We rent injection moulding cells by the month, and our customers' staff treat the machines roughly. We need a three-axis servo take-out robot with an air-powered wrist for presses of 150 to 300 tons.

1. It stands on the fixed platen, on M16 threads 420 mm apart across the press and 105 mm apart front to back (EUROMAP 18), centred on the press. The platen's mould face lies 200 mm in front of the pattern's centre.
2. Working strokes: 1,800 mm sideways, taking in the press's centreline, 500 mm along the press, 1,100 mm vertical. The wrist turns 90 degrees, from facing the mould to facing down.
3. Payload 5 kg with gripper, its centre of mass up to 150 mm off the mounting face. Grippers are changed by hand.
4. Mould centres lie up to 400 mm below the platen's top. The empty gripper mount crosses at least 500 mm above it.
5. Without a gripper, the arm enters a 200 mm mould opening.
6. One part every 12 s, three shifts a day, in dusty halls at up to 40 °C.
7. Room from the pattern's centre: 2.5 m to the set-down side, 0.6 m to the other, 0.9 m behind, and 0.5 m in front when drawn back, for the mould crane. Height 2.8 m above the platen.
8. At most 350 kg, lifted by crane several times a year.
9. Supply: 230 V three-phase, 60 Hz, mean draw up to 2 kW; air at 6 bar; press signals by EUROMAP 12.
10. If power or air fails, neither arm nor moulding may drop. The press may close only when the arm is clear.
11. One fitter with hand tools greases and services it on site.
12. 120 units a year, from a machine builder with a sheet-metal and welding bay. The budget allows two simple dedicated tools, and two fitters assemble.

## Design

I start with what the platen has to hold. The robot reaches 1.8 m to one side of a foot whose bolts span only 420 mm, so the worst case is the carriage right out with a full gripper. I estimate the moving mass at 99 kg: carriage 32, kick arm with head 47, vertical arm 15, payload 5. At 1.75 m that gives 1.7 kN m, and the beam, bearer and cabinet bring it to about 2.5 kN m. Over 420 mm this pulls 6 kN on a pair of M16 bolts, or 3 kN each. With the arm reaching right forward, 400 N m over 105 mm adds about 1.9 kN. That makes 4.9 kN on the worst bolt, and an M16 of class 8.8 has a proof load of 91 kN. Stiffness and room will decide more than strength.

**Keeping the space over the mould free**

The arm must reach 500 mm along the press, yet stand no more than 0.5 m in front when drawn back. A fixed kick arm with a small carriage running along it would be simpler to cable, but its tip would always stand about 775 mm in front, in the crane's way. So the whole kick arm slides through the carriage. Drawn back, the gripper plate ends 428 mm in front. The price is at the rear, where the arm's cable chain loops out to 0.8 m.

For the vertical axis I weigh a two-stage telescope against one straight arm. The telescope would save about half a metre of height, but needs a second rail and belt. A single arm of 1,873 mm tops out at 2.49 m above the platen. The limit is 2.8 m, so the single arm wins. It is an aluminium tube of 60 x 70 mm. With its lower stop 50 mm behind it and the tool face 106 mm ahead of its rear, it needs 156 mm of mould opening.

**Carrying a 2.3 m beam from one end**

The beam is an aluminium extrusion, 120 x 160 mm and 2,335 mm long. A welded steel tube could be made as stiff, but everything that hangs on it would need drilled and tapped holes, while the extrusion brings T-slots for tray, cabinet and flag. The kick arm uses the same section, so one die serves 3.26 m per robot, about 390 m a year. The vertical arm takes the second die, and the tooling budget is spent.

Under the beam lies a steel bearer of 120 x 90 x 6 box section. It adds about a third to the beam's bending stiffness even if the twelve M8 screws between them carried no shear. If it carried the overhang alone, the section with the first access holes outside the pedestal would see 1.46 kN m on about 45,000 mm³, or 33 MPa, where S235 yields at 235. The pedestal is a closed box of 6 mm plate with a raking front, which brings its support 290 mm further out at the top. Foot, top plate and bearer are faced after welding, because weld distortion at the foot would be multiplied at the free end.

**Three axes, one kind of drive**

A rack would need open grease in a dusty hall. A circulating belt on the traverse would be twice the beam's length, and stretch accordingly. I clamp a 32 mm T10 belt along each axis and let the drive climb along it, the belt passing under two idlers and over a 25-tooth pulley. One turn is 250 mm. Pulleys, idlers and belt clamps are then the same on all axes.

- Traverse: 2.4 N m through 7:1 at 95 % gives 401 N continuous. I limit the peak to 900 N, so 99 kg accelerates at 9 m/s² and reaches 2 m/s in 0.22 s.
- Kick: 1.3 N m through 10:1 gives 310 N, with the peak limited to 700 N. That is 10 m/s² on 67 kg, up to 1.4 m/s.
- Vertical: 20 kg weighs 196 N, which is 7.8 N m at the pulley and 1.6 N m at the motor behind 5:1. The motor gives 2.4 N m, and its brake of 5 N m holds 628 N at the belt.

At 2 and 1.4 m/s the first two motors turn at 3,360 rpm, above their rated 3,000 but below their limit of 5,000. I estimate load inertias of 11 and 15 times the rotors', so both motors are high-inertia types.

All slides run on size 20 ball rails. With the kick arm right out, about 400 N m tips it forward. Blocks 140 mm apart on two rails turn that into 1.4 kN each. The traverse rails lie only 98 mm apart, which makes it 2 kN on each of their blocks. Such a block is rated for over 10 kN.

**The wrist sets the arm's acceleration**

A cylinder of 40 mm bore pushes with 754 N at 6 bar. Its crank arm is 25 mm where the tool faces the mould, so it gives 19 N m. The payload's centre is 204 mm from the pivot, and at rest asks 10 N m. Lifting at 5 m/s² raises that to 15 N m. The rest is for the mount's own weight and the cylinder's friction, so I set 5 m/s² as the loaded limit, although the motor could do more. With the tool down, the cylinder pulls with 633 N on 19 mm, or 12 N m, so there I hold the loaded kick to 7 m/s², which asks 7 N m. Screws with lock nuts set both ends of the swing. Grippers slide into a dovetail and are locked by one hand screw. A lock nut on it would take a spanner, so a sprung catch in the other flank holds the gripper should the screw work loose. A stop of the kick at 10 m/s² pulls 5 kg against it with 50 N. Even at the tip of its 3 mm steel pin, 6 mm out, that bends the pin to only 113 MPa, about half of what mild steel takes. To change grippers, one pulls its knob.

**Making 120 a year**

At this volume flat work is laser-cut, and covers, trays and cabinet are folded from 1.5 and 2 mm sheet. The louvred panel is punched on the turret press. The plates that locate guides and drives are milled from aluminium in two set-ups on a five-axis machine, with shoulders for the blocks, so that fitters need not align them. Most small round parts are turned. Motors, reducers, rails, belts, chains, valves and electrical units are bought.

**Cables, stops and failures**

Three cable chains follow the axes: one in a tray behind the beam, one in a tray on the carriage, one beside the vertical arm. Air and gripper signals run down inside the arm. The first chain loops past the beam's end and reaches 2.24 m from the centre.

A stop ramps the drives down, then removes power 0.5 s later. A 5/3 valve with pilot checks locks the wrist without air or current, and a check valve keeps the vacuum. The two valves for grippers that clamp by air stand on pilot checks too, as such a gripper would otherwise need springs of its own to keep its hold when the supply fails. The checks trap air, so three push-in vents with a button come in the box, one for each clamping tube. They aren't in the parts list yet. With the air shut off, they are pressed before a gripper is changed. If the vertical belt breaks, a steel-backed stop on the arm lands on a 50 x 75 mm buffer. Two pairs of switches, arm up or carriage outside the press, release the press.

**Building and servicing it**

The welded frame gets its beam and rails, then the carriage with the traverse drive. End plates and belt follow, then the kick drive, the kick arm, the head, and the vertical arm slid in from below. Trays, cover, chains and cabinet come last. On every rail the two blocks turn their grease nipples away from each other, so a gun with a slim nozzle reaches them with nothing removed. A hatch opens onto valves and board, and the cabinet panel comes off without mains wires on it.

**Check against the brief**

- Platen pattern: met, with holes for M16 at 420 x 105 mm, centred on the press.
- Strokes: met, with 1,823, 520 and 1,120 mm between buffers and 90 degrees at the wrist. Sideways the arm runs from 1,790 mm out to 33 mm past the press's centreline.
- Payload: met at 6 bar with the acceleration limits above. At lower pressure they must come down. Grippers change by hand, and the sprung catch holds them should the screw work loose. Whether finger force keeps the screw tight is to be tested.
- Reach: met, 468 mm below the platen's top. Crossing height: met, 578 mm with the mount facing down.
- Mould opening: met, 156 mm.
- Cycle: the moves add up to about 7.5 s, which leaves 4.5 s to grip and release. Sway of the long arm after a stop is to be tested.
- Three shifts, dust and 40 °C: to be tested, once guide life and the cabinet's temperature have been worked out. The belts run open inside the press's fence.
- Room: met, at 2.24 m, 0.52 m with the pendant in its holster, 0.8 m and 0.43 m, and 2.49 m high.
- Mass: estimated at 280 kg, to be weighed. Lifting by crane: missed. Each end plate has a lifting eye, but nothing locks the carriage and kick arm, so they must be strapped before a lift. Each of the two needs a locking pin, to be sized for a tilted lift and for a drive started against it. Where a hand can reach the pins has to be worked out as well, because rails, belts and trays fill the gaps between the slides.
- Supply: voltage, air and press plug met. The motors total 1.9 kW rated but seldom work together, so the mean draw is to be tested.
- Power and air failure: the brake holds the arm. How long a moulding hangs on vacuum depends on how tight the cups are, to be tested. If it can fall before someone takes it, the vacuum line needs a reservoir. Grippers that clamp by air keep their pressure behind the pilot checks. How long they do depends on how tight their seals are, to be tested as well.
- Press release: met by the switch pairs, which close only with the arm up, its mount about 578 mm above the platen, or with the arm some 0.9 m or more from the press's centreline.
- Service: met for greasing, valves and cabinet. A belt change by one fitter is to be tested.
- Tooling: met, with two dies. Volume: not shown. Two fitters have about two working days for each robot, and the assembly hours have yet to be added up.

The weak spot is a hit at full speed. Traverse and kick have no holding brakes, and a dead drive only shorts its motor. A traverse hit at 2 m/s carries 198 J, which over 35 mm of squeeze means 5.7 kN on average. The buffers' foam stiffens as it is squeezed, so the force ends at twice that or more, at least 11.3 kN on a 40 mm buffer. I estimate the moving mass's centre at 1.1 m above the platen, so this tips the foot with another 12.4 kN m and brings the bolts on one side to at least 17.8 kN each. The drop buffer, with 20 kg falling 1.12 m and 48 mm of squeeze, would see at least 9.5 kN. Before release, the buffers' energy ratings must be set against 198 J for the traverse, 66 J for the kick and 229 J for the drop, and larger buffers fitted where they fall short. All three must be tested. The pendant can be laid on the cabinet only while the robot is stowed, because the carriage passes there; in use it belongs in its holster at the far end. Someone will lay it on the cabinet all the same, so a switch in the holster's floor, pressed by the pendant's weight, allows automatic running only with the pendant in it.

**Free slides**

The model that follows doesn't have the two locking pins. Both must be in before a robot goes out on hire.

design.py (build123d, millimetres) builds the pieces and their assembly, and ends with product, the parts list, where each made piece names the folder of its shop programs. Part 1 of 5:

FILE: design.py
"""Three-axis servo take-out robot with an air wrist, for injection presses of 150 to 300 tons.

Working strokes: traverse 1800, kick 500, vertical 1100, wrist 90 degrees; each slide runs out 10 more to its buffers. Payload 5 kg.
x runs along the beam toward the cabinet, y toward the mould, z up from the press's platen.
"""
import math
from functools import cache

from build123d import *


X, Y, Z = Vector(1, 0, 0), Vector(0, 1, 0), Vector(0, 0, 1)
BOTH = (1, -1)

# ---- Fasteners: ISO metric coarse, clearance holes to ISO 273 medium
PITCH = {3: 0.5, 4: 0.7, 5: 0.8, 6: 1, 8: 1.25, 10: 1.5, 12: 1.75, 16: 2}
CORE = {3: 2.5, 4: 3.3, 5: 4.2, 6: 5, 8: 6.8, 10: 8.5, 12: 10.2}
CLEAR = {3: 3.4, 4: 4.5, 5: 5.5, 6: 6.6, 8: 9, 10: 11, 12: 13.5, 16: 17.5}
HEAD = {3: 5.5, 4: 7, 5: 8.5, 6: 10, 8: 13, 10: 16, 12: 18}
SINK = {3: 6.5, 5: 9.5, 6: 11, 8: 15, 10: 18}
CLINCH_HOLE, CLINCH_D, CLINCH_H = {3: 4.2, 4: 5.4, 5: 6.4}, {3: 6.3, 4: 7.9, 5: 8.7}, {3: 1.5, 4: 2, 5: 2}  # self-clinching nuts
WASHER = {5: (10, 5.3, 1), 6: (12, 6.4, 1.6), 8: (16, 8.4, 1.6)}  # ISO 7089
STANDOFF_D, STANDOFF_L = {4: 7.1, 6: 8.7}, {4: 8, 6: 20}  # self-clinching standoffs
LEAD_IN = 0.5
DOWEL_D, DOWEL_L, DOWEL_TIGHT, DOWEL_FREE = 6, 24, 5.98, 6.02  # ISO 2338
SHEET, THIN = 2, 1.5  # sheet gauges, bent at a radius of one thickness

# ---- Pedestal and bearer
FACING = 1  # milled off the foot, the top plate and both faces of the bearer after welding
FOOT_L, FOOT_W, FOOT_T = 470, 170, 15 - FACING
FOOT_BOLTS = [(a * 420 / 2, b * 105 / 2, FOOT_T) for a in BOTH for b in BOTH]  # M16 on the platen's grid of 35 to EUROMAP 18
PED_L, PED_W, PED_T, PED_TOP, WEB_INSET = 370, 124, 6, 643, 5
KNEE_Z, RAKE, PED_BEND = 145, 30, 10
PED_NOSE = -PED_L / 2 - (PED_TOP - KNEE_Z) * math.tan(math.radians(RAKE))
TOP_X, TOP_W, TOP_T = (-530, 280), 130, 20 - FACING
TOP_BOLT_X, TOP_BOLT_SPAN = (-505, 250), 70
TOP_BOLTS = [(x, b * TOP_BOLT_SPAN / 2, PED_TOP) for x in TOP_BOLT_X for b in BOTH]
NUT_PLATE_L, NUT_PLATE_W, NUT_PLATE_T, PLUG_WELD_D = 36, 94, 12, 16  # plug-welded inside the bearer
VENTS = [(a * 150, b * 35, FOOT_T) for a in BOTH for b in BOTH]  # let the closed pedestal breathe while it is welded and stoved
BEARER_X, BEARER_W, BEARER_H, BEARER_T, BEARER_R = (-1375, 329), 120, 90, 6, 12
BEARER_FACED, BEARER_WALL = BEARER_H - 2 * FACING, BEARER_T - FACING
BEARER_Z = PED_TOP + TOP_T + BEARER_FACED / 2
BEARER_CAP_W, BEARER_CAP_H, NOSE_CAP_H, ACCESS_D = 114, 84, 116, 18

# ---- The extrusion of beam and kick arm
PROFILE_W, PROFILE_H = 120, 160
SLOT_V, SLOT_MOUTH, SLOT_LIP, SLOT_W, SLOT_DEPTH = 40, 8, 4.5, 16, 12.5  # slot 8 for T-nuts
LINE_V, LINE_W, LINE_DEPTH = 70, 4, 1.5
PORTS = [(a * 46, b * 58) for a in BOTH for b in BOTH]
CHAMBER = [(54, 2), (54, 24), (43, 29), (43, 47), (28, 58), (28, 72)]
SEAT_DEPTH = 1  # rail seats, milled in one setting
BEAM_X = (-2000, 335)
BEAM_Z = BEARER_Z + BEARER_FACED / 2 + PROFILE_H / 2
BEAM_TOP = BEAM_Z + PROFILE_H / 2
BEARER_SCREWS = [(290 - 300 * k, b * 35, BEAM_Z - PROFILE_H / 2) for k in range(6) for b in BOTH]
END_W, END_T, END_SHOULDER, END_TOP, END_TOP_W, EYE_V, EYE_D = 136, 15, 95, 190, 56, 164, 25

# ---- Profile rail guides, size 20 (HGR20 rail, HGH20CA block)
RAIL_W, RAIL_H, RAIL_PITCH, RAIL_END, RAIL_GRIP = 20, 17.5, 60, 20, 9
BLOCK_W, BLOCK_L, BLOCK_BODY, GUIDE_H, BLOCK_GAP = 44, 77.5, 50.5, 30, 4.6
BLOCK_HOLES = [(a * 18, b * 16) for a in BOTH for b in BOTH]
BLOCK_SEAT, BLOCK_SEAT_W, BLOCK_SEAT_L, RAIL_SEAT_W = 2, 44.1, 94, 20.1  # each block and the vertical rail lie between two shoulders
TRAVERSE_GAUGE, KICK_GAUGE = 49, 42  # from the profile's middle to each rail; the belt's clamps pass between the traverse blocks
TRAVERSE_HOLES, KICK_HOLES, ARM_HOLES = 38, 15, 26

# ---- Standing belts 32 T10, each led in an omega round a pulley of 25 teeth; T10 may be bent backward over idlers of 60
BELT_W, BELT_PITCH, BELT_BAND, BELT_LIFT = 32, 10, 2, 10
TOOTH_H, TOOTH_ROOT, TOOTH_TIP = 2.5, 5.3, 3.5
TEETH, PULLEY_D, FLANGE_D, PULLEY_W, SHAFT_D = 25, 77.8, 88, 36, 22
LOCK_D, LOCK_L, LOCK_SEAT = 47, 20, 31  # keyless shaft clamp
IDLER_D, IDLER_W, IDLER_SPAN, VERTICAL_SPAN, IDLER_BORE = 60, 34, 76, 96, 25
BEARING_BORE, BEARING_D, BEARING_W, BEARING_SEAT = 12, 28, 8, 27.98  # bearing 6001 in an N7 seat
BEARING_RACE, BEARING_SEAL = 17, 24.8
SPACER_D, WASHER_T, PIN_L = 16, 2, 40
PIN_SEAT_D, PIN_SEAT, PIN_THREAD = 12.02, 5, 22  # for a shoulder screw to ISO 7379, 12 x M10
IDLER_H = BELT_LIFT + BELT_BAND + IDLER_D / 2
DRIVE_FACE, PLATE_T = IDLER_W / 2 + WASHER_T, 20  # from the belt's middle to the plate that carries the drive
RISE, VERTICAL_RISE, VERTICAL_SHIFT = 66, 100, 26  # from the idlers to the pulley
CLAMP_L, CLAMP_W, CLAMP_HEAD, CLAMP_H, CAP_T, BELT_END = 85, 52, 22, 18, 6, 24
FIRST_TOOTH, GAP_W, GAP_L, GAP_DEPTH, RIB_H = 30, 6, 38, 2.7, 1.7  # six teeth lie in each clamp
TAKE_UP = (15, 10, 10)  # behind each tensioning clamp; its screws move it 7 in or 6 out, more than a tooth
CLAMP_SCREWS = [(x, b * 21) for x in (35, 75) for b in BOTH]
PULL_SPAN, PULL_H = 16, BELT_LIFT + BELT_BAND / 2  # the screws pull in line with the belt's cords
ANCHOR_L, ANCHOR_W, ANCHOR_H, ANCHOR_SPAN = 20, 50, CLAMP_H, 36
# Planetary reducers of size 90: pilot 68, four M6 on a circle of 80, shaft 22 x 46
REDUCER_D, REDUCER_L, SPIGOT_D, SPIGOT_SEAT, REDUCER_PCD, SHAFT_L, SHAFT_HOLE = 90, 96, 68, 4, 80, 46, 30
PILOT_D = SPIGOT_D + 0.03
ANGLE_BOX, ANGLE_AXIS, ANGLE_NECK, ANGLE_TOP = 80, 94, 114, 161  # the right-angle one: its input lies 94 behind its flange
# flange, spigot, bolt circle, shaft, shaft length, body, encoder cap, rotor, rotor length
MOTOR_400, MOTOR_750 = (60, 50, 70, 14, 30, 85, 25, 36, 55), (80, 70, 90, 19, 35, 115, 25, 48, 66)  # both of high inertia
MOTOR_BRAKE = (80, 70, 90, 19, 35, 160, 43, 40, 80)
MOTOR_FLANGE_T = 8

# ---- Carriage: origin under the kick arm's middle, on the plate's underside
ARM_X = -1275
CAR_Z = BEAM_TOP - SEAT_DEPTH + GUIDE_H - BLOCK_SEAT
CAR_X, CAR_Y, CAR_T = (-160, 252), (-108, 112), 29
CAR_BLOCKS = [(x, b * TRAVERSE_GAUGE) for x in (-92, 164) for b in BOTH]
KICK_BLOCKS = [(a * KICK_GAUGE, y) for a in BOTH for y in (68, -72)]
TRAVERSE_DRIVE_X, KICK_DRIVE_Y, KICK_BELT_V = 126, 68, 9
WINDOW_L, PIN_ACCESS = IDLER_SPAN + IDLER_D + 12, 19
AXLE_Z = BEAM_TOP + IDLER_H - CAR_Z
SPARE_THREAD = (-77, 23)  # M5 in the carriage's front edge
# Buffers of cellular polyurethane; nothing else meets before they are squeezed by 35, 27 and 48
BUFFER_D, BUFFER_L, BUMPER_D, BUMPER_L, DROP_BUFFER_D, DROP_BUFFER_L = 40, 50, 25, 45, 50, 75
BUFFER_Z, BUMPER_Z = 18, CAR_T + 11
STOP_W, STOP_H, KICK_STOP_L = 30, 24, 40
KICK_Z = CAR_Z + CAR_T - BLOCK_SEAT + GUIDE_H - SEAT_DEPTH + PROFILE_H / 2
DECK_Z = KICK_Z + KICK_BELT_V + DRIVE_FACE - CAR_Z
DECK_X, DECK_Y = (82, CAR_X[1]), (-DRIVE_FACE - PLATE_T, 140)
WALL_SCREWS = [(x, -DRIVE_FACE - PLATE_T / 2) for x in (108, 236)]
POST_SCREWS = [(CAR_X[1] - PLATE_T / 2, y) for y in (14, 95)]
DECK_SCREWS = [(x, -DRIVE_FACE - PLATE_T / 2) for x in (95, 236)] + POST_SCREWS
BAR_SCREWS = [(0, y) for y in (-70, 70)]
KTRAY_X, KTRAY_REAR, KTRAY_H, KTRAY_LOW, KTRAY_KNEE = (CAR_X[0], -82), -670, 117, 32, -318
KTRAY_SCREWS = [(x, y) for x in (-142, -120) for y in (92, -90)]
KTRAY_LAP = 24  # the inner wall is lapped on, as the whole channel is too deep for the brake
SHELF_Y, SHELF_L, RISER_Y, RISER_TOP = (-245, -135), 68, -80, 146
RISER_SCREWS = [(-105, 52), (-105, 127), (-228, 52)]  # y, z

# ---- Proximity switches: each senses through its tip, and has its lead at the tail
SWITCH_W, SWITCH_L, SWITCH_HOLES, SWITCH_GRIP = 18, 36, (8, 18), 15
SENSE_GAP = 2.5  # half of what the switches reach
CAM_L, CAM_W, CAM_H, CAM_RAMP, CAM_SPAN = 66, 14, 20, 3, 44
LIP_Y, LIP_Z, LIP_W = (12, 100), KICK_Z + SLOT_V - SWITCH_W / 2 - CAR_Z, 40
KICK_SWITCH_Y, KICK_CAM_Y = (33, 79), (-765, -159)  # the limit forward, and home at the rear
TRAVERSE_SWITCH_X, BRACKET_X, BRACKET_Z, BRACKET_SHELF = (110, 210), (-56, 235), (-37, 25), 35
BRACKET_SCREWS, CLIP_SCREWS = ([(x, CAR_T / 2) for x in places] for places in ((0, 100, 215), (-42, 150)))
CLIP_W, CLIP_T, CLIP_REACH, CLIP_D, COVER_CLIP_D = 15, 2, 24, 24, 18  # cable clips to DIN 3016
SWITCH_V, SWITCH_SPAN = 56, 38
ARM_CAM_Y, ARM_CAM_W, ARM_CAM_H, ARM_CAM_HOLES = (-20, 46), 24, 14, (16, 38)

# ---- Kick arm: origin at its tip, on the profile's middle
KICK_TIP, KICK_L, KICK_BACK = 265, 928, 10
KICK_RAIL_Y, KICK_ANCHOR_Y = -483, -890
KICK_STOP_Y = CAR_Y[1] + BUMPER_L + KICK_BACK - KICK_TIP
REAR_W, REAR_T, REAR_V = 144, 12, (-105, 76)
HEAD_X, HEAD_V, HEAD_STEP = (-80, 232), (-95, 99), (100, -17)
HEAD_BLOCKS, HEAD_DOWELS = (-53, 49), [(-a * 36, a * 72) for a in BOTH]
ARM_STANDOFF = GUIDE_H - BLOCK_SEAT - SEAT_DEPTH  # from the head plate to the vertical arm
VERTICAL_DRIVE_V, VERTICAL_BELT_Y = 15, 41
POST_D, POST_SPIGOT, POST_THREAD, PILOT_L = 44, 24, 21, 3
SLEEVE_D, SLEEVE_BORE, SLEEVE_SPIGOT, SLEEVE_FLANGE, SLEEVE_FLANGE_T, SLEEVE_PCD = 100, 91, 94, 114, 16, 104
POST_PILOT, SLEEVE_PILOT = POST_SPIGOT + 0.03, SLEEVE_SPIGOT + 0.03
COVER_W, COVER_V, COVER_FRONT, COVER_RIDGE, COVER_SLOPE = 143, (49, 202), -40, -863, 60
COVER_SCREWS = [(y, PORTS[0][1]) for y in (-113, -455, -797)]  # y, z
COVER_CLIPS = [(-4 - CLIP_REACH, y) for y in (-270, -200)]
HATCH_Y, HATCH_V, HATCH_LAP = (-640, -170), (98, 182), 14  # reaches board, ejector and valves from the cabinet's side
HATCH_SCREWS = [(y, z) for y in (-620, -405, -190) for z in (HATCH_V[0] - HATCH_LAP / 2, HATCH_V[1] + HATCH_LAP / 2)]
COVER_SPACER_D, COVER_HOLE, GROMMET_D, GROMMET_BORE = 12, (-98, 165), 40, 34
SADDLE_Y, SADDLE_X, SADDLE_H, SADDLE_SLOPE = (-810, -705), (-160, 70), (82, 60, 22), 100
SADDLE_SCREWS, SADDLE_SLOT = [(x, -795) for x in (-50, 50)], (-86, 20)  # the slot takes a cable tie
DROP = (10, -753)  # where the cables go down into the cover
GUIDE_X, GUIDE_Y, GUIDE_V, GUIDE_KNEE, GUIDE_EAR = (-158, HEAD_X[0]), (-33, 2), (-77, 483), 2, 62
GUIDE_SCREWS = [(PLATE_T / 2, z) for z in (-44, 19)]  # y, z
GUIDE_WINDOW_V, GUIDE_BOX_V, GUIDE_TIES = 40, 288, [(-8, z) for z in (14, 28, 42)]
GUIDE_WINDOW, WALL_WINDOW, FLOOR_WINDOW, WINDOW_R = (52, 44), (92, 28), (52, 90), 8  # ways for the cables
VALVE_Y, EJECTOR_Y, BOARD_Y = -250, -390, -560
BOARD_W, BOARD_L, BOARD_T, BOARD_R, BOARD_LIFT = 80, 184, 1.6, 2, 12
BOARD_HOLES = [(a * (BOARD_W / 2 - 5), b * (BOARD_L / 2 - 5)) for a in BOTH for b in BOTH]
VALVE_PLUGS = [(-30, y) for y in (-34, 0, 34, 68)]
BOARD_PLUGS = {"commands": (-16, -77), "signals": (21, -77), "vacuum": (30, -20), "tool": (30, 20)}

# ---- Vertical arm: origin on its rear face, at the height of the wrist's pivot
ARM_W, ARM_D, ARM_V, PIVOT_Z = 60, 70, (-22, 1851), 607
ARM_SIDE, ARM_REAR, ARM_FRONT = 6, 8, 3.5
FLUTES, FLUTE_PITCH, FLUTE_W, FLUTE_DEPTH = 6, 8, 2.5, 0.6
ARM_UP, ARM_DOWN, ARM_HOME = 35, 1085, 25  # at home both cams stand before their switches and release the press
ARM_RAIL_V, ARM_ANCHOR_V = 1041, (261, 1781)
ARM_CAM_V = [KICK_Z + SWITCH_V - b * SWITCH_SPAN / 2 - ARM_HOME - PIVOT_Z for b in BOTH]
ARM_STOP_TOP = KICK_Z + HEAD_V[0] - ARM_UP - BUMPER_L - PIVOT_Z
ARM_STOP_X, ARM_STOP_L, ARM_STOP_H, ARM_STOP_SCREWS = (11, 39), 50, 60, [(20, ARM_STOP_TOP - z) for z in (25, 45)]
DROP_STOP_FOOT = KICK_Z + HEAD_V[1] + ARM_DOWN + DROP_BUFFER_L - PIVOT_Z  # it catches the arm if the belt lets go
DROP_STOP_T, DROP_STOP_H, DROP_STOP_Y, DROP_STOP_LEG = 24, 65, (-56, 66), 32
DROP_STOP_SCREWS = [(y, ARM_ANCHOR_V[1] + z) for y in (15.5, 59) for z in (10, 55)]
BACKING_W, BACKING_T = 56, 10  # a tapped plate inside the tube takes these screws
HANGER_X, HANGER_Y, HANGER_V, HANGER_KNEE = -152, (20, 62), (1120, 1373), 1239
HANGER_TOE = 35  # the slanted flange stops short of the toe
HANGER_SCREWS = [(14, z) for z in (1153, 1263)]  # y, z
HOSE_HOLE, HOSE_HOLE_D = (38, 1190), 26
COUPLINGS_AT, COUPLING_PLATE, COUPLING_T = (36, 382), (46, 80), 6  # the plate comes off with the hoses on it
COUPLING_WINDOW, COUPLING_GRID, COUPLING_SCREW_GRID = (34, 50), (20, 28), (28, 66)
SIGNAL_HOLE, SIGNAL_HOLE_D, TOOL_BOX = (48, 320), 18, (33, 170)
PIVOT_Y, FORK_H, FORK_W, FORK_DEPTH, NOSE_R, HEEL_R = 52, 40, 49, 32, 18, 22
REAR_SLOT_W, REAR_SLOT_TOP = 28, 262  # the cylinder's ports, cushion screws and reed switches are reached here
WRIST_PIN_D, WRIST_PIN_HEAD, WRIST_PIN_HEAD_T, KEEPER_R = 12, 26, 3, 9.5
BUSH_D, BUSH_L, BUSH_FLANGE, BUSH_FLANGE_T = 14, 12, 20, 1  # flanged bush to ISO 3547
WRIST_POSE, WRIST_SWING = -36, 90  # 0: the tool faces the mould; -90: it faces down
CRANK, CRANK_ANGLE, CRANK_PIN_D, EAR_R, HUB_R, LEVER_SLOT = 32, 215, 10, 10, 18, 19
LEVER_W, CRANK_SEAT = FORK_W - 2 * BUSH_FLANGE_T - 0.15, CRANK_PIN_D - 0.02
PAD_Y, PAD_V = (15, 27), (-HUB_R, 30)
PAD_SCREWS = [(a * 15, z) for a in BOTH for z in (-10, 20)]
FACE_STOPS, DOWN_STOPS = [(a * 17, 50) for a in BOTH], [(a * 27, -28) for a in BOTH]  # screws that set the two ends of the swing
TOOL_W, TOOL_V, TOOL_T, DOVETAIL_W, DOVETAIL_DEPTH, DOVETAIL_ANGLE = 120, (-37, 64), 27, 76, 10, 60
FLARE_L, FLARE_ANGLE, TOOL_STOP, TOOL_KEY = 8, 15, (0, -31), (8, 57)  # the gripper's shoe enters from above, one way round, and stands on a pin
TOOL_HOLES = [(a * 27, z) for a in BOTH for z in (-6, 48)]
# Round cylinder of bore 40 and stroke 50, with a bushed eye at each end
CYLINDER_PIN, CYLINDER_BORE, CYLINDER_STROKE, CYLINDER_SHUT, CYLINDER_D, CYLINDER_CAP, CYLINDER_L = (42, 247), 40, 50, 218, 44, 47, 150
PISTON_L, PISTON_TOP, ROD_D, EYE_R, EYE_W, CYLINDER_PORTS, CYLINDER_REEDS, ELBOW_R = 20, 50, 16, 12, 18, (34, 136), (65, 105), 34

# ---- Cabinet and tray
CAB_X, CAB_Y, CAB_Z = (-582, 368), (-354.5, -85), (430.5, 867)
CAB_LIPS = (20, 55)
CAB_SPACER_D = 25
CAB_HANGERS, CAB_STAYS = [(x, BEAM_Z - SLOT_V) for x in (-500, -110, 280)], [(x, 446) for x in (-280, 150)]  # M8 on the beam, M6 on the pedestal
BODY_EARTH, PANEL_EARTH, FRAME_EARTH, EARTH_HOLE, EARTH_HOLE_D = (300, -150), (300, 480), (-635, BEARER_Z), (-118, BEARER_Z), 12
TRAY_EARTH, KTRAY_EARTH, SADDLE_EARTH, COVER_EARTH = (-700, -130), (-104, -100), (-45, -760), (40, -680)
PANEL_X, PANEL_Z, PANEL_FLANGE, PANEL_LOW_Y = (-407, -92, 223), 826, 28, -340
PANEL_RIM, PANEL_PLAY, PANEL_RELIEF = 20, 0.5, 3  # its rim carries the panel while the fasteners are out
ROOF_SCREWS = [(-517, y) for y in (-243, -325)]
LOUVRE_L, LOUVRE_W, LOUVRE_H, LOUVRE_GRID, LOUVRE_PITCH, LOUVRE_MIDDLE = 155, 20, 7, (3, 10), (204, 27), (-103, 637)
ISOLATOR_AT, ISOLATOR_SCREWS = (268, 722), [(-24, -24), (24, 24)]
ISOLATOR_SIZE, ISOLATOR_SPAN, ISOLATOR_SHAFT = 60, 80, 6  # the switch stands on the back plate
MAINS_AT, ENTRY_SIZE, FAN_AT = (-278, 488), (100, 26), (-230, 540)
PRESS_PLUG_AT, SOCKET_AT, GUARD_SOCKET_AT, MODE_AT = (-292, 790), (-300, 690), (-130, 480), (-300, 630)  # on the far end, out of the carriage's way
HOLSTER_Y, HOLSTER_Z, HOLSTER_L, HOLSTER_H, HOLSTER_NOTCH = (-250, -66), 610, 134, (110, 90, 24), (14, 66, 18)  # takes the pendant upright
HOLSTER_SCREWS = [(y, 706) for y in (-220, -120)]
HOLSTER_SWITCH, HOLSTER_LEAD = (CAB_X[1] + 32, -148, HOLSTER_Z + SHEET), (-148, 545)  # the pendant stands on the switch; its lead enters the cabinet below
FAN_HOLES = [(a * 52.5, b * 52.5) for a in BOTH for b in BOTH]  # 120 mm fan
PRESS_PLUG_HOLES = [(a * 32, b * 46) for a in BOTH for b in BOTH]  # Euromap 12 housing
BACK_X, BACK_Z, BACK_T = (-555, 340), (458, 804), 2.5
BACK_SCREWS = [(x, z) for x in (-540, 325) for z in (473, 789)]
BACK_FACE = CAB_Y[1] - STANDOFF_L[6] - BACK_T
UNIT_Z, UNIT_SPAN, DRIVES_X, RESISTOR_X, FILTER_X = 570, 190, (-480, -390, -300), -215, -140
DIN_L, DIN_X, DIN_Z, DIN_SPAN = 380, (120, 45), (570, 735), 340  # top-hat rails to EN 60715, 35 x 7.5
TRAY_X, TRAY_Y, TRAY_Z, TRAY_OUT, TRAY_IN = (-2015, -590), (-305, -PROFILE_W / 2), 760, 70, 125
TRAY_SCREWS = [(-1960 + 330 * k, BEAM_Z + b * SLOT_V) for k in range(5) for b in BOTH]
AIR_AT, PENDANT_AT, PLUG_AT, STRAIN_X, AIR_HOLE = (-752, 800), (2, -226), (-500, -161), -660, (-930, -228)
ZONE_X, FLAG_X, FLAG_Z = (-1675, -700), (236, 300), (858, 902)  # the tray's wall stands higher where the arm is outside the press; the flag ends the stroke
FLAG_SCREWS = [(sum(FLAG_X) / 2 + a * 18, BEAM_Z + SLOT_V) for a in BOTH]

# ---- Cable chains: pitch, height, width, links, degrees that a link turns
TRAVERSE_CHAIN, KICK_CHAIN, VERTICAL_CHAIN = (67, 58, 104, 22, 32), (60, 50, 68, 14, 32), (46, 35, 54, 19, 55)
CHAIN_PAD, END_LINK_L, END_LINK_HOLES, CHAIN_WALL = 0.5, 70, (36, 54), 4
TCHAIN_Y, TCHAIN_X, TCHAIN_R = -190, (-1082, -1508), 132  # fixed pin, moving pin
KCHAIN_X, KCHAIN_Y = sum(KTRAY_X) / 2, (-326, -545)
VCHAIN_X, VCHAIN_Z = sum(GUIDE_X) / 2, (1268, 1918)
TCHAIN_Z = TRAY_Z + SHEET + CHAIN_PAD + TRAVERSE_CHAIN[1] / 2
SHELF_Z = TCHAIN_Z + 2 * TCHAIN_R - TRAVERSE_CHAIN[1] / 2 - CHAIN_PAD - CAR_Z
KCHAIN_Z = CAR_Z + CAR_T + SHEET + CHAIN_PAD + KICK_CHAIN[1] / 2
KCHAIN_R = (KICK_Z + COVER_V[1] - CAR_Z - CAR_T) / 2
ARM_Y = KICK_TIP + PLATE_T + ARM_STANDOFF
VCHAIN_Y = KICK_TIP + GUIDE_Y[0] + SHEET + CHAIN_PAD + VERTICAL_CHAIN[1] / 2
VCHAIN_R = (ARM_Y + HANGER_Y[1] - SHEET - CHAIN_PAD - VERTICAL_CHAIN[1] / 2 - VCHAIN_Y) / 2

# ---- Strokes, from buffer to buffer
TRAVERSE = (BEAM_X[0] - ARM_X - CAR_X[0] + BUFFER_L, BEAM_X[1] - ARM_X - CAR_X[1] - BUFFER_L)
KICK = (-KICK_BACK, CAR_Y[0] - BUMPER_L - KICK_TIP + KICK_L)
VERTICAL = (-ARM_DOWN, ARM_UP)
WRIST = (-WRIST_SWING - WRIST_POSE, -WRIST_POSE)


# ======== Features ========
def spots(points, out):
    """A place on each point, with its z along out."""
    return [Plane(p, z_dir=out).location for p in points]


def on_x(x, pairs):
    return [(x, y, z) for y, z in pairs]


def on_y(y, pairs):
    return [(x, y, z) for x, z in pairs]


def on_z(z, pairs):
    return [(x, y, z) for x, y in pairs]


def about(centre, pairs):
    return [(centre[0] + a, centre[1] + b) for a, b in pairs]


def square(pcd):
    """Four holes on a bolt circle, on the diagonals."""
    return [(a * pcd / math.sqrt(8), b * pcd / math.sqrt(8)) for a in BOTH for b in BOTH]


def pair(middle, span):
    return (middle - span / 2, middle + span / 2)


def grid(centre, pitches):
    return about(centre, [(a * pitches[0] / 2, b * pitches[1] / 2) for a in BOTH for b in BOTH])


def rail_holes(middle, count):
    return [middle + (k - (count - 1) / 2) * RAIL_PITCH for k in range(count)]


def block(x, y, z, mode=Mode.ADD):
    with Locations((min(x), min(y), min(z))):
        Box(abs(x[1] - x[0]), abs(y[1] - y[0]), abs(z[1] - z[0]), align=Align.MIN, mode=mode)


def boss(points, out, d, length, mode=Mode.ADD):
    with Locations(*spots(points, out)):
        Cylinder(d / 2, length, align=(Align.CENTER, Align.CENTER, Align.MIN), mode=mode)


def holes(points, out, d, depth, lead_in=False):
    """Holes into the face that looks along out."""
    boss(points, -out, d, depth, Mode.SUBTRACT)
    if lead_in:
        with Locations(*spots(points, -out)):
            Cone(d / 2 + LEAD_IN, d / 2, LEAD_IN, align=(Align.CENTER, Align.CENTER, Align.MIN), mode=Mode.SUBTRACT)


def sunk(points, out, m, depth, sink):
    """Counterbored clearance holes for socket screws."""
    holes(points, out, CLEAR[m], depth)
    holes(points, out, SINK[m], sink)


def tapped(points, out, m, depth):
    """Blind threads, drilled three pitches deeper."""
    holes(points, out, m, depth)
    holes(points, out, CORE[m], depth + 3 * PITCH[m])


def outline(corners, radius=0):
    """A closed outline; a third figure on a corner is its own radius."""
    with BuildSketch() as sketch:
        Polygon(*[c[:2] for c in corners], align=None)
        for c in corners:
            if r := c[2] if len(c) > 2 else radius:
                fillet(sketch.vertices().sort_by_distance((*c[:2], 0))[0], r)
    return sketch.sketch


def oblong(u, v, radius=0):
    return outline([(u[0], v[0]), (u[1], v[0]), (u[1], v[1]), (u[0], v[1])], radius)


def plate(plane, sketch, thickness, mode=Mode.ADD):
    extrude(plane * sketch, thickness, dir=plane.z_dir, mode=mode)


def across_y(y):
    """Sketch in x and z at y; it is extruded toward -y."""
    return Plane.XZ.offset(-y)


def fold(plane, a, b, t, angle=90, radius=None):
    """Bends the sheet that lies on plane along a to b, up if angle is positive. The flange starts
    on the left of that line; its plane is returned, with x along the bend and y away from it."""
    start, end = plane.from_local_coords(a), plane.from_local_coords(b)
    edge, radius = Plane(start, x_dir=end - start, z_dir=plane.z_dir), radius or t
    axis = Axis(start + plane.z_dir * (t + radius if angle > 0 else -radius), edge.x_dir * math.copysign(1, angle))
    cut = Face(Wire.make_polygon([start, end, end + plane.z_dir * t, start + plane.z_dir * t]))
    revolve(cut, axis, abs(angle))
    turn = Axis((0, 0, 0), axis.direction)
    return Plane(axis.position + (start - axis.position).rotate(turn, abs(angle)), x_dir=edge.x_dir, z_dir=plane.z_dir.rotate(turn, abs(angle)))


def flange(plane, a, b, t, length, angle=90):
    """A plain flange whose flat is length long."""
    wall = fold(plane, a, b, t, angle)
    plate(wall, oblong((0, math.dist(a, b)), (0, length)), t)
    return wall


def turned(profile):
    """Revolves (radius, z) corners about z."""
    revolve(Plane.XZ * outline(profile), Axis.Z)


# ======== Pedestal and beam ========
def make_foot_plate(stock=0):
    with BuildPart() as part:
        with BuildSketch(Plane.XY.offset(-stock)):
            RectangleRounded(FOOT_L, FOOT_W, 10)
        extrude(amount=FOOT_T + stock)
        holes(FOOT_BOLTS, Z, CLEAR[16], FOOT_T + stock)
        holes(VENTS, Z, CLEAR[6], FOOT_T + stock)
    return part.part


def make_pedestal_side():
    with BuildPart() as part:
        plate(Plane.XZ, outline([(-PED_L / 2, FOOT_T), (PED_L / 2, FOOT_T), (PED_L / 2, PED_TOP), (PED_NOSE, PED_TOP), (-PED_L / 2, KNEE_Z, PED_BEND)]), PED_T)
    return part.part


def make_pedestal_back():
    with BuildPart() as part:
        plate(Plane.YZ, oblong(pair(0, PED_W - 2 * PED_T), (FOOT_T, PED_TOP)), PED_T)
    return part.part


def make_pedestal_front():
    half, rake = PED_W / 2 - PED_T, math.radians(RAKE)
    knee, setback = KNEE_Z + WEB_INSET * math.tan(rake / 2), PED_BEND * math.tan(rake / 2)
    slope = (PED_TOP - knee - PED_T * math.sin(rake)) / math.cos(rake) - setback
    with BuildPart() as part:
        base = Plane.YZ.offset(WEB_INSET - PED_L / 2)
        plate(base, oblong((-half, half), (FOOT_T, knee - setback)), PED_T)
        raked = fold(base, (-half, knee - setback), (half, knee - setback), PED_T, -RAKE, PED_BEND)
        plate(raked, oblong((0, 2 * half), (0, slope)), PED_T)
    return part.part


def make_stay_boss():
    return sleeve(CAB_SPACER_D, 6, -CAB_Y[1] - PED_W / 2)


def make_top_plate(stock=0):
    with BuildPart() as part:
        plate(Plane.XY, oblong(TOP_X, pair(0, TOP_W), 5), TOP_T + stock)
        holes([(x, y, 0) for x, y, _ in TOP_BOLTS], -Z, CLEAR[12], TOP_T + stock)
    return part.part


def make_bearer(stock=0):
    low, high = pair(0, BEARER_H)
    with BuildPart() as part:
        with BuildSketch(Plane.YZ.offset(BEARER_X[1])):
            RectangleRounded(BEARER_W, BEARER_H, BEARER_R)
            RectangleRounded(BEARER_W - 2 * BEARER_T, BEARER_H - 2 * BEARER_T, BEARER_R - BEARER_T, mode=Mode.SUBTRACT)
        extrude(amount=BEARER_X[0] - BEARER_X[1] - BEARER_H)
        split(bisect_by=Plane((BEARER_X[0], 0, 0), z_dir=X + Z))
        holes([(x, y, high) for x, y, _ in BEARER_SCREWS], Z, CLEAR[8], BEARER_T)
        holes([(x, y, low) for x, y, _ in BEARER_SCREWS], -Z, ACCESS_D, BEARER_T)
        holes([(x, y, low) for x, y, _ in TOP_BOLTS], -Z, CLEAR[12], BEARER_T)
        holes([(x, 0, low) for x in TOP_BOLT_X], -Z, PLUG_WELD_D, BEARER_T)
        holes([(FRAME_EARTH[0], -BEARER_W / 2, 0)], -Y, 6, BEARER_T)
        block((BEARER_X[0] - BEARER_H, BEARER_X[1]), pair(0, BEARER_W), pair(0, BEARER_FACED + 2 * stock), Mode.INTERSECT)
    return part.part


def make_nut_plate():
    with BuildPart() as part:
        plate(Plane.XY, oblong(pair(0, NUT_PLATE_L), pair(0, NUT_PLATE_W), 4), NUT_PLATE_T)
        holes([(0, y, NUT_PLATE_T) for y in pair(0, TOP_BOLT_SPAN)], Z, 12, NUT_PLATE_T)
    return part.part


def bearer_cap(height):
    with BuildPart() as part:
        with BuildSketch():
            RectangleRounded(height, BEARER_CAP_W, BEARER_R - BEARER_T / 2)
        extrude(amount=BEARER_T)
    return part.part


def make_end_cap():
    return bearer_cap(BEARER_CAP_H)


def make_nose_cap():
    return bearer_cap(NOSE_CAP_H)


@cache
def profile_section():
    """120 x 160 with two chambers, four T-slots and four screw ports for M10."""
    side = PROFILE_W / 2
    with BuildSketch() as sketch:
        RectangleRounded(PROFILE_W, PROFILE_H, 2)
        for b in BOTH:
            add(outline([(u, b * v) for u, v in CHAMBER] + [(-u, b * v) for u, v in CHAMBER[::-1]], 2), mode=Mode.SUBTRACT)
        with GridLocations(2 * side, 2 * SLOT_V, 2, 2):
            Rectangle(2 * SLOT_DEPTH, SLOT_MOUTH, mode=Mode.SUBTRACT)
        with GridLocations(2 * side - SLOT_LIP - SLOT_DEPTH, 2 * SLOT_V, 2, 2):
            RectangleRounded(SLOT_DEPTH - SLOT_LIP, SLOT_W, 0.5, mode=Mode.SUBTRACT)
        with GridLocations(2 * side, 2 * LINE_V, 2, 2):
            Rectangle(2 * LINE_DEPTH, LINE_W, mode=Mode.SUBTRACT)
        with Locations(*PORTS):
            Circle(CORE[10] / 2, mode=Mode.SUBTRACT)
    return sketch.sketch


def rail_seats(gauge):
    """The master rail lies against its shoulder; the other is set from it by running the carriage along."""
    return [(gauge - RAIL_W / 2, PROFILE_W / 2), (-PROFILE_W / 2, RAIL_W / 2 - gauge + 1)]


SEAT_V = PROFILE_H / 2 - SEAT_DEPTH
TRAVERSE_RAIL_X = sum(BEAM_X) / 2


def make_beam():
    with BuildPart() as part:
        plate(Plane.YZ.offset(BEAM_X[0]), profile_section(), BEAM_X[1] - BEAM_X[0])
        for seat in rail_seats(TRAVERSE_GAUGE):
            block(BEAM_X, seat, (SEAT_V, PROFILE_H), Mode.SUBTRACT)
        tapped([(x, b * TRAVERSE_GAUGE, SEAT_V) for x in rail_holes(TRAVERSE_RAIL_X, TRAVERSE_HOLES) for b in BOTH], Z, 5, 9)
        tapped([(x, y, -PROFILE_H / 2) for x, y, _ in BEARER_SCREWS], -Z, 8, 18)
        for x, out in zip(BEAM_X, (-X, X)):
            holes(on_x(x, PORTS), out, 10, 24)
    return part.part


END_PULLS = [(y, PROFILE_H / 2 + PULL_H) for y in pair(0, PULL_SPAN)]


def make_end_plate():
    half = END_W / 2
    with BuildPart() as part:
        plate(Plane.YZ, outline([(-half, -PROFILE_H / 2, 4), (half, -PROFILE_H / 2, 4), (half, END_SHOULDER), (END_TOP_W / 2, END_TOP),
                                 (-END_TOP_W / 2, END_TOP), (-half, END_SHOULDER)], 12), END_T)
        holes(on_x(END_T, [(0, EYE_V)]), X, EYE_D, END_T)
        holes(on_x(END_T, PORTS), X, CLEAR[10], END_T)
        holes(on_x(END_T, END_PULLS), X, CLEAR[6], END_T)
    return part.part


AIR_SCREWS = about(AIR_AT, [(-24, 0), (24, 0)])
STRAIN_SCREWS = [(STRAIN_X, y) for y in pair(TCHAIN_Y, 80)]


def make_chain_tray():
    t, start = SHEET, BEAM_X[0] + 2  # the inner wall stops short of the end plate
    near, far = TRAY_Y[0] + 2 * t, TRAY_Y[1] - 2 * t
    with BuildPart() as part:
        plate(Plane.XY, outline([(TRAY_X[0], near), (TRAY_X[1], near), (TRAY_X[1], far), (start, far), (start, far - 6, 2), (TRAY_X[0], far - 6, 2)]), t)
        length, low = TRAY_X[1] - TRAY_X[0], TRAY_OUT - 2 * t
        plate(fold(Plane.XY, (TRAY_X[1], near), (TRAY_X[0], near), t), outline([(0, 0), (length, 0), (length, low, 4), (0, low, 4)]), t)
        length, high, top, (left, right) = TRAY_X[1] - start, TRAY_IN - 2 * t, FLAG_Z[1] - TRAY_Z - 2 * t, [x - start for x in ZONE_X]
        plate(fold(Plane.XY, (start, far), (TRAY_X[1], far), t),
              outline([(0, 0), (length, 0), (length, high, 4), (right, high, 2), (right, top, 2), (left, top, 2), (left, high, 2), (0, high, 4)]), t)
        holes([(x, TRAY_Y[1], z - TRAY_Z) for x, z in TRAY_SCREWS], Y, CLEAR[6], t)
        holes(on_z(t, [TRAY_EARTH]), Z, 5, t)
        holes([(x, TRAY_Y[0], z - TRAY_Z) for x, z in AIR_SCREWS], -Y, CLINCH_HOLE[5], t)
        holes(on_z(t, [(TCHAIN_X[0] + s, TCHAIN_Y) for s in END_LINK_HOLES] + STRAIN_SCREWS), Z, CLEAR[5], t)
        holes(on_z(t, [AIR_HOLE]), Z, GROMMET_D, t)
    return part.part


def make_home_flag():
    with BuildPart() as part:
        plate(across_y(TRAY_Y[1]), oblong(FLAG_X, FLAG_Z, 3), SHEET)
        holes(on_y(TRAY_Y[1], FLAG_SCREWS), Y, CLEAR[5], SHEET)
    return part.part


# ======== Belt fittings, shared by the three axes ========
def clamp_bed(run_out=0):
    """The belt lies here, between two ribs."""
    side, end = BELT_W / 2 + 0.05, CLAMP_L + run_out
    return outline([(CLAMP_HEAD, -side, 3.5), (end, -side), (end, side), (CLAMP_HEAD, side, 3.5)])


def make_belt_clamp():
    """It lies on the face that the belt runs along, z = 0; x = 0 is the end that the screws pull."""
    with BuildPart() as part:
        plate(Plane.XY, oblong((0, CLAMP_L), pair(0, CLAMP_W), 3), CLAMP_H)
        block((CLAMP_HEAD, CLAMP_L), pair(0, CLAMP_W), (BELT_LIFT + RIB_H, CLAMP_H), Mode.SUBTRACT)
        plate(Plane.XY.offset(BELT_LIFT), clamp_bed(), RIB_H, Mode.SUBTRACT)
        with BuildSketch(Plane.XY.offset(BELT_LIFT + RIB_H)):
            with Locations(*[(x, 0) for x in range(FIRST_TOOTH, CLAMP_L, BELT_PITCH)]):
                SlotOverall(GAP_L, GAP_W, rotation=90)
        extrude(amount=-RIB_H - GAP_DEPTH, mode=Mode.SUBTRACT)
        holes(on_z(CLAMP_H, CLAMP_SCREWS), Z, 4, CLAMP_H)
        holes([(0, y, PULL_H) for y in pair(0, PULL_SPAN)], -X, 6, FIRST_TOOTH)
    return part.part


def make_clamp_cap():
    with BuildPart() as part:
        plate(Plane.XY, oblong((BELT_END, CLAMP_L), pair(0, CLAMP_W), 3), CAP_T)
        holes(on_z(CAP_T, CLAMP_SCREWS), Z, CLEAR[4], CAP_T)
    return part.part


ANCHOR_SCREWS = [(-ANCHOR_L / 2, y) for y in pair(0, ANCHOR_SPAN)]


def make_belt_anchor():
    with BuildPart() as part:
        plate(Plane.XY, oblong((-ANCHOR_L, 0), pair(0, ANCHOR_W)), ANCHOR_H)
        holes(on_z(ANCHOR_H, ANCHOR_SCREWS), Z, CLEAR[6], ANCHOR_H)
        holes([(0, y, PULL_H) for y in pair(0, PULL_SPAN)], X, CLEAR[6], ANCHOR_L)
    return part.part


def idler_half():
    """Radius and z from the middle of the bore, over one bearing seat, to the rim."""
    end, seat, rim = IDLER_W / 2, BEARING_SEAT / 2, IDLER_D / 2
    return [(IDLER_BORE / 2, end - BEARING_W), (seat, end - BEARING_W), (seat, end - LEAD_IN), (seat + LEAD_IN, end), (rim - LEAD_IN, end),
            (rim, end - LEAD_IN)]


def make_idler():
    with BuildPart() as part:
        turned(idler_half() + [(r, -z) for r, z in idler_half()[::-1]])
    return part.part


def sleeve(d, bore, length):
    with BuildPart() as part:
        boss([(0, 0, 0)], Z, d, length)
        holes([(0, 0, length)], Z, bore, length)
    return part.part


def make_idler_sleeve():
    return sleeve(SPACER_D, BEARING_BORE + 0.2, IDLER_W - 2 * BEARING_W)


POST_L = ARM_STANDOFF + VERTICAL_BELT_Y - DRIVE_FACE


def spigot(d):
    """Radius and z from the end of a pilot's spigot to the face that it stands on."""
    return [(d / 2 - LEAD_IN, -PILOT_L), (d / 2, LEAD_IN - PILOT_L), (d / 2, 0)]


def make_idler_post():
    with BuildPart() as part:
        turned([(0, -PILOT_L), *spigot(POST_SPIGOT), (POST_D / 2, 0), (POST_D / 2, POST_L), (0, POST_L)])
        tapped([(0, 0, -PILOT_L)], -Z, 12, POST_THREAD)
        pin_seats([(0, 0, POST_L)], Z)
    return part.part


SLEEVE_SCREWS = [tuple(p.position)[:2] for p in PolarLocations(SLEEVE_PCD / 2, 6).local_locations]


def make_reducer_sleeve():
    """Holds the vertical reducer's flange close behind its pulley."""
    floor, flange_r = POST_L - PLATE_T, SLEEVE_FLANGE / 2
    with BuildPart() as part:
        turned([(0, floor), (SLEEVE_BORE / 2, floor), (SLEEVE_BORE / 2, -PILOT_L), *spigot(SLEEVE_SPIGOT), (flange_r, 0), (flange_r, SLEEVE_FLANGE_T),
                (SLEEVE_D / 2, SLEEVE_FLANGE_T), (SLEEVE_D / 2, POST_L), (0, POST_L)])
        reducer_seat((0, 0, floor), -Z, on_z(POST_L, square(REDUCER_PCD)))
        tapped(on_z(0, SLEEVE_SCREWS), -Z, 5, 12)
    return part.part


def pin_seats(points, out, through=False):
    """A reamed seat and the thread for a shoulder screw to ISO 7379, 12 x M10."""
    if through:
        holes(points, out, 10, PLATE_T)
    else:
        tapped(points, out, 10, PIN_THREAD)
    holes(points, out, PIN_SEAT_D, PIN_SEAT, lead_in=True)


def reducer_seat(centre, out, rim):
    """Pilot, shaft hole and screws of a planetary reducer on the face that looks along out; rim gives points on the other face."""
    holes([centre], out, SHAFT_HOLE, PLATE_T)
    holes([centre], out, PILOT_D, SPIGOT_SEAT, lead_in=True)
    sunk(rim, -out, 6, PLATE_T, 6.5)


# ======== Carriage ========
CAR_BLOCK_SCREWS = [p for c in CAR_BLOCKS for p in about(c, BLOCK_HOLES)]
KICK_BLOCK_SCREWS = [p for c in KICK_BLOCKS for p in about(c, [(b, a) for a, b in BLOCK_HOLES])]
BLOCK_GRIP, WALL_GRIP = 11, 15  # under the heads of M5 x 16 and M8 x 30


def block_seat(centre):
    return oblong(pair(centre[0], BLOCK_SEAT_L), pair(centre[1], BLOCK_SEAT_W), 6.5)


def idler_window():
    return oblong(pair(TRAVERSE_DRIVE_X, WINDOW_L), pair(0, 2 * DRIVE_FACE), 6.5)


def make_carriage_plate():
    idlers = [(x, AXLE_Z) for x in pair(TRAVERSE_DRIVE_X, IDLER_SPAN)]
    with BuildPart() as part:
        plate(Plane.XY, oblong(CAR_X, CAR_Y, 4), CAR_T)
        plate(Plane.XY, idler_window(), CAR_T, Mode.SUBTRACT)
        for centre in CAR_BLOCKS:
            plate(Plane.XY, block_seat(centre), BLOCK_SEAT, Mode.SUBTRACT)
        for a in BOTH:
            block(pair(a * KICK_GAUGE, BLOCK_SEAT_W), CAR_Y, (CAR_T - BLOCK_SEAT, CAR_T), Mode.SUBTRACT)
        sunk(on_z(CAR_T, CAR_BLOCK_SCREWS), Z, 5, CAR_T, CAR_T - BLOCK_SEAT - BLOCK_GRIP)
        sunk(on_z(0, KICK_BLOCK_SCREWS), -Z, 5, CAR_T, CAR_T - BLOCK_SEAT - BLOCK_GRIP)
        sunk(on_z(0, WALL_SCREWS + POST_SCREWS), -Z, 8, CAR_T, CAR_T - WALL_GRIP)
        tapped(on_z(CAR_T, BAR_SCREWS), Z, 8, 17)
        tapped(on_z(CAR_T, KTRAY_SCREWS), Z, 5, 10)
        tapped(on_y(CAR_Y[0], BRACKET_SCREWS + CLIP_SCREWS), -Y, 5, 10)
        tapped(on_y(CAR_Y[1], [SPARE_THREAD]), Y, 5, 10)
        holes(on_y(CAR_Y[1], idlers), Y, PIN_ACCESS, CAR_Y[1])
        pin_seats(on_y(-DRIVE_FACE, idlers), Y)
        with Locations(*spots(on_y(-DRIVE_FACE - PIN_SEAT, idlers), -Y)):  # these seats end in the drill's point
            Cone(PIN_SEAT_D / 2, 5, 0.6, align=(Align.CENTER, Align.CENTER, Align.MIN), mode=Mode.SUBTRACT)
        for x, out in zip(CAR_X, (-X, X)):
            tapped([(x, 0, BUFFER_Z)], out, 8, 18)
    return part.part


def make_drive_wall():
    centre = (TRAVERSE_DRIVE_X, AXLE_Z + RISE)
    with BuildPart() as part:
        plate(across_y(-DRIVE_FACE), oblong(DECK_X, (CAR_T, DECK_Z)), PLATE_T)
        reducer_seat((centre[0], DECK_Y[0], centre[1]), -Y, on_y(-DRIVE_FACE, about(centre, square(REDUCER_PCD))))
        tapped(on_z(CAR_T, WALL_SCREWS), -Z, 8, 17)
        tapped(on_z(DECK_Z, DECK_SCREWS[:2]), Z, 8, 17)
    return part.part


def make_drive_post():
    with BuildPart() as part:
        plate(Plane.YZ.offset(CAR_X[1] - PLATE_T), oblong((0, CAR_Y[1]), (CAR_T, DECK_Z)), PLATE_T)
        tapped(on_z(CAR_T, POST_SCREWS), -Z, 8, 17)
        tapped(on_z(DECK_Z, POST_SCREWS), Z, 8, 17)
    return part.part


def make_drive_deck():
    idler_x = PROFILE_W / 2 + IDLER_H
    centre = (idler_x + RISE, KICK_DRIVE_Y)
    with BuildPart() as part:
        plate(Plane.XY, oblong(DECK_X, DECK_Y, 4), PLATE_T)
        reducer_seat((*centre, PLATE_T), Z, on_z(0, about(centre, square(REDUCER_PCD))))
        pin_seats([(idler_x, y, 0) for y in pair(KICK_DRIVE_Y, IDLER_SPAN)], -Z, through=True)
        holes(on_z(PLATE_T, DECK_SCREWS), Z, CLEAR[8], PLATE_T)
    return part.part


def make_stop_bar():
    with BuildPart() as part:
        plate(Plane.XY, oblong(pair(0, STOP_W), CAR_Y), STOP_H)
        sunk(on_z(STOP_H, BAR_SCREWS), Z, 8, STOP_H, STOP_H - WALL_GRIP)
        for y, out in zip(CAR_Y, (-Y, Y)):
            tapped([(0, y, BUMPER_Z - CAR_T)], out, 6, 14)
    return part.part


KICK_SWITCH_X = -PROFILE_W / 2 - CAM_H - SENSE_GAP - SWITCH_L  # the switches' tails
TRAVERSE_SWITCH_Y = TRAY_Y[1] - SHEET - SENSE_GAP - SWITCH_L
ARM_SWITCH_X = -ARM_W / 2 - ARM_CAM_H - SENSE_GAP - SWITCH_L
RISER_WINDOW = (TCHAIN_Y, SHELF_Z + CHAIN_PAD + TRAVERSE_CHAIN[1] / 2)


def window(size, grow=0):
    return oblong(pair(0, size[0] + 2 * grow), pair(0, size[1] + 2 * grow), WINDOW_R + grow)


def make_kick_tray():
    t, floor = SHEET, Plane.XY.offset(CAR_T)
    left, right, front = KTRAY_X[0] + 2 * t, KTRAY_X[1] - 2 * t, CAR_Y[1] - 2 * t
    length, knee, high, low = front - KTRAY_REAR, KTRAY_KNEE - KTRAY_REAR, KTRAY_H - 2 * t, KTRAY_LOW - 2 * t
    with BuildPart() as part:
        plate(floor, oblong((left, right), (KTRAY_REAR, front)), t)
        outer = fold(floor, (left, KTRAY_REAR), (left, front), t)
        plate(outer, outline([(0, 0), (length, 0), (length, high), (knee, high, 10), (0, low, 3)]), t)
        flange(floor, (right, front), (right, KTRAY_REAR), t, KTRAY_LAP - 2 * t)
        flange(floor, (left + 1, front), (right - 1, front), t, high)
        plate(Plane.YZ.offset(KTRAY_X[0]), Pos(RISER_WINDOW) * window(WALL_WINDOW), t, Mode.SUBTRACT)
        plate(floor, Pos(KCHAIN_X, TCHAIN_Y) * window(FLOOR_WINDOW), t, Mode.SUBTRACT)  # way down to the carriage's motors
        holes(on_z(CAR_T + t, KTRAY_SCREWS + [(KCHAIN_X, KCHAIN_Y[0] + s) for s in END_LINK_HOLES]), Z, CLEAR[5], t)
        holes(on_x(KTRAY_X[0], RISER_SCREWS), -X, CLINCH_HOLE[5], t)
        holes(on_z(CAR_T + t, [KTRAY_EARTH]), Z, 5, t)
    return part.part

def make_kick_tray_wall():
    """The tray's inner wall, with the lip for the kick switches."""
    t, wall = SHEET, Plane.YZ.offset(KTRAY_X[1])
    foot, high, bend, front = CAR_T + 2 * t, CAR_T + KTRAY_H, LIP_Z - 2 * t, CAR_Y[1]
    with BuildPart() as part:
        plate(wall, outline([(front, foot), (front, high), (LIP_Y[1], high, 3), (LIP_Y[1], bend), (LIP_Y[0], bend), (LIP_Y[0], high, 3), (KTRAY_KNEE, high, 10),
                             (KTRAY_REAR, CAR_T + KTRAY_LOW, 3), (KTRAY_REAR, foot)]), t)
        flange(wall, (LIP_Y[0], bend), (LIP_Y[1], bend), t, LIP_W, -90)
        holes([(KICK_SWITCH_X + s, y, LIP_Z) for y in KICK_SWITCH_Y for s in SWITCH_HOLES], Z, CLINCH_HOLE[3], t)
    return part.part


def make_chain_riser():
    t, foot = SHEET, CAR_T + 6
    wall, bend = Plane.YZ.offset(KTRAY_X[0] - t), SHELF_Z - 2 * t
    with BuildPart() as part:
        plate(wall, outline([(SHELF_Y[0], foot, 3), (RISER_Y, foot, 3), (RISER_Y, RISER_TOP, 3), (SHELF_Y[1] + 3, RISER_TOP, 3), (SHELF_Y[1] + 3, bend - 4, 1),
                             (SHELF_Y[1], bend - 4, 1), (SHELF_Y[1], bend), (SHELF_Y[0], bend)]), t)
        flange(wall, (SHELF_Y[0], bend), (SHELF_Y[1], bend), t, SHELF_L - 2 * t, -90)
        holes(on_x(KTRAY_X[0], RISER_SCREWS), X, CLEAR[5], t)
        holes([(TCHAIN_X[1] - ARM_X + s, TCHAIN_Y, SHELF_Z) for s in END_LINK_HOLES], Z, CLEAR[5], t)
    return part.part


# ======== Kick arm ========
KICK_STOP_SCREWS = [(0, y) for y in pair(KICK_STOP_L / 2, 20)]
VALVE_SCREWS = [(0, y) for y in pair(VALVE_Y, 110)]
EJECTOR_SCREWS = [(0, y) for y in pair(EJECTOR_Y, 90)]


def make_kick_arm():
    side, top, wall = PROFILE_W / 2, PROFILE_H / 2, PROFILE_H / 2 - CHAMBER[-1][1]
    with BuildPart() as part:
        plate(Plane.XZ, profile_section(), KICK_L)
        for seat in rail_seats(KICK_GAUGE):
            block(seat, (-KICK_L, 0), (-SEAT_V, -PROFILE_H), Mode.SUBTRACT)
        tapped([(a * KICK_GAUGE, y, -SEAT_V) for y in rail_holes(KICK_RAIL_Y, KICK_HOLES) for a in BOTH], -Z, 5, 9)
        holes(on_z(-top, about((0, KICK_STOP_Y), KICK_STOP_SCREWS)), -Z, 6, wall)
        holes(on_z(top, VALVE_SCREWS + EJECTOR_SCREWS), Z, 5, wall)
        tapped(on_z(top, about((0, BOARD_Y), BOARD_HOLES)), Z, 3, 7)
        holes([(side, KICK_ANCHOR_Y + x, KICK_BELT_V + y) for x, y in ANCHOR_SCREWS], X, 6, 17)
        for a in BOTH:
            holes(on_x(a * side, COVER_SCREWS), X * a, 5, side - PORTS[0][0])
        for y, out in ((-KICK_L, -Y), (0, Y)):
            holes(on_y(y, PORTS), out, 10, 24)
        holes(on_y(0, HEAD_DOWELS), Y, DOWEL_TIGHT, DOWEL_L / 2 + 1, lead_in=True)
    return part.part


def make_kick_stop():
    with BuildPart() as part:
        plate(Plane.XY, oblong(pair(0, STOP_W), (0, KICK_STOP_L)), STOP_H)
        sunk(on_z(0, KICK_STOP_SCREWS), -Z, 6, STOP_H, 7)
    return part.part


def make_rear_plate():
    with BuildPart() as part:
        plate(Plane.XZ, oblong(pair(0, REAR_W), REAR_V, 3), REAR_T)
        holes(on_y(0, PORTS), Y, CLEAR[10], REAR_T)
    return part.part


HEAD_IDLERS = [(ARM_W / 2 + IDLER_H, z) for z in pair(VERTICAL_DRIVE_V, VERTICAL_SPAN)]
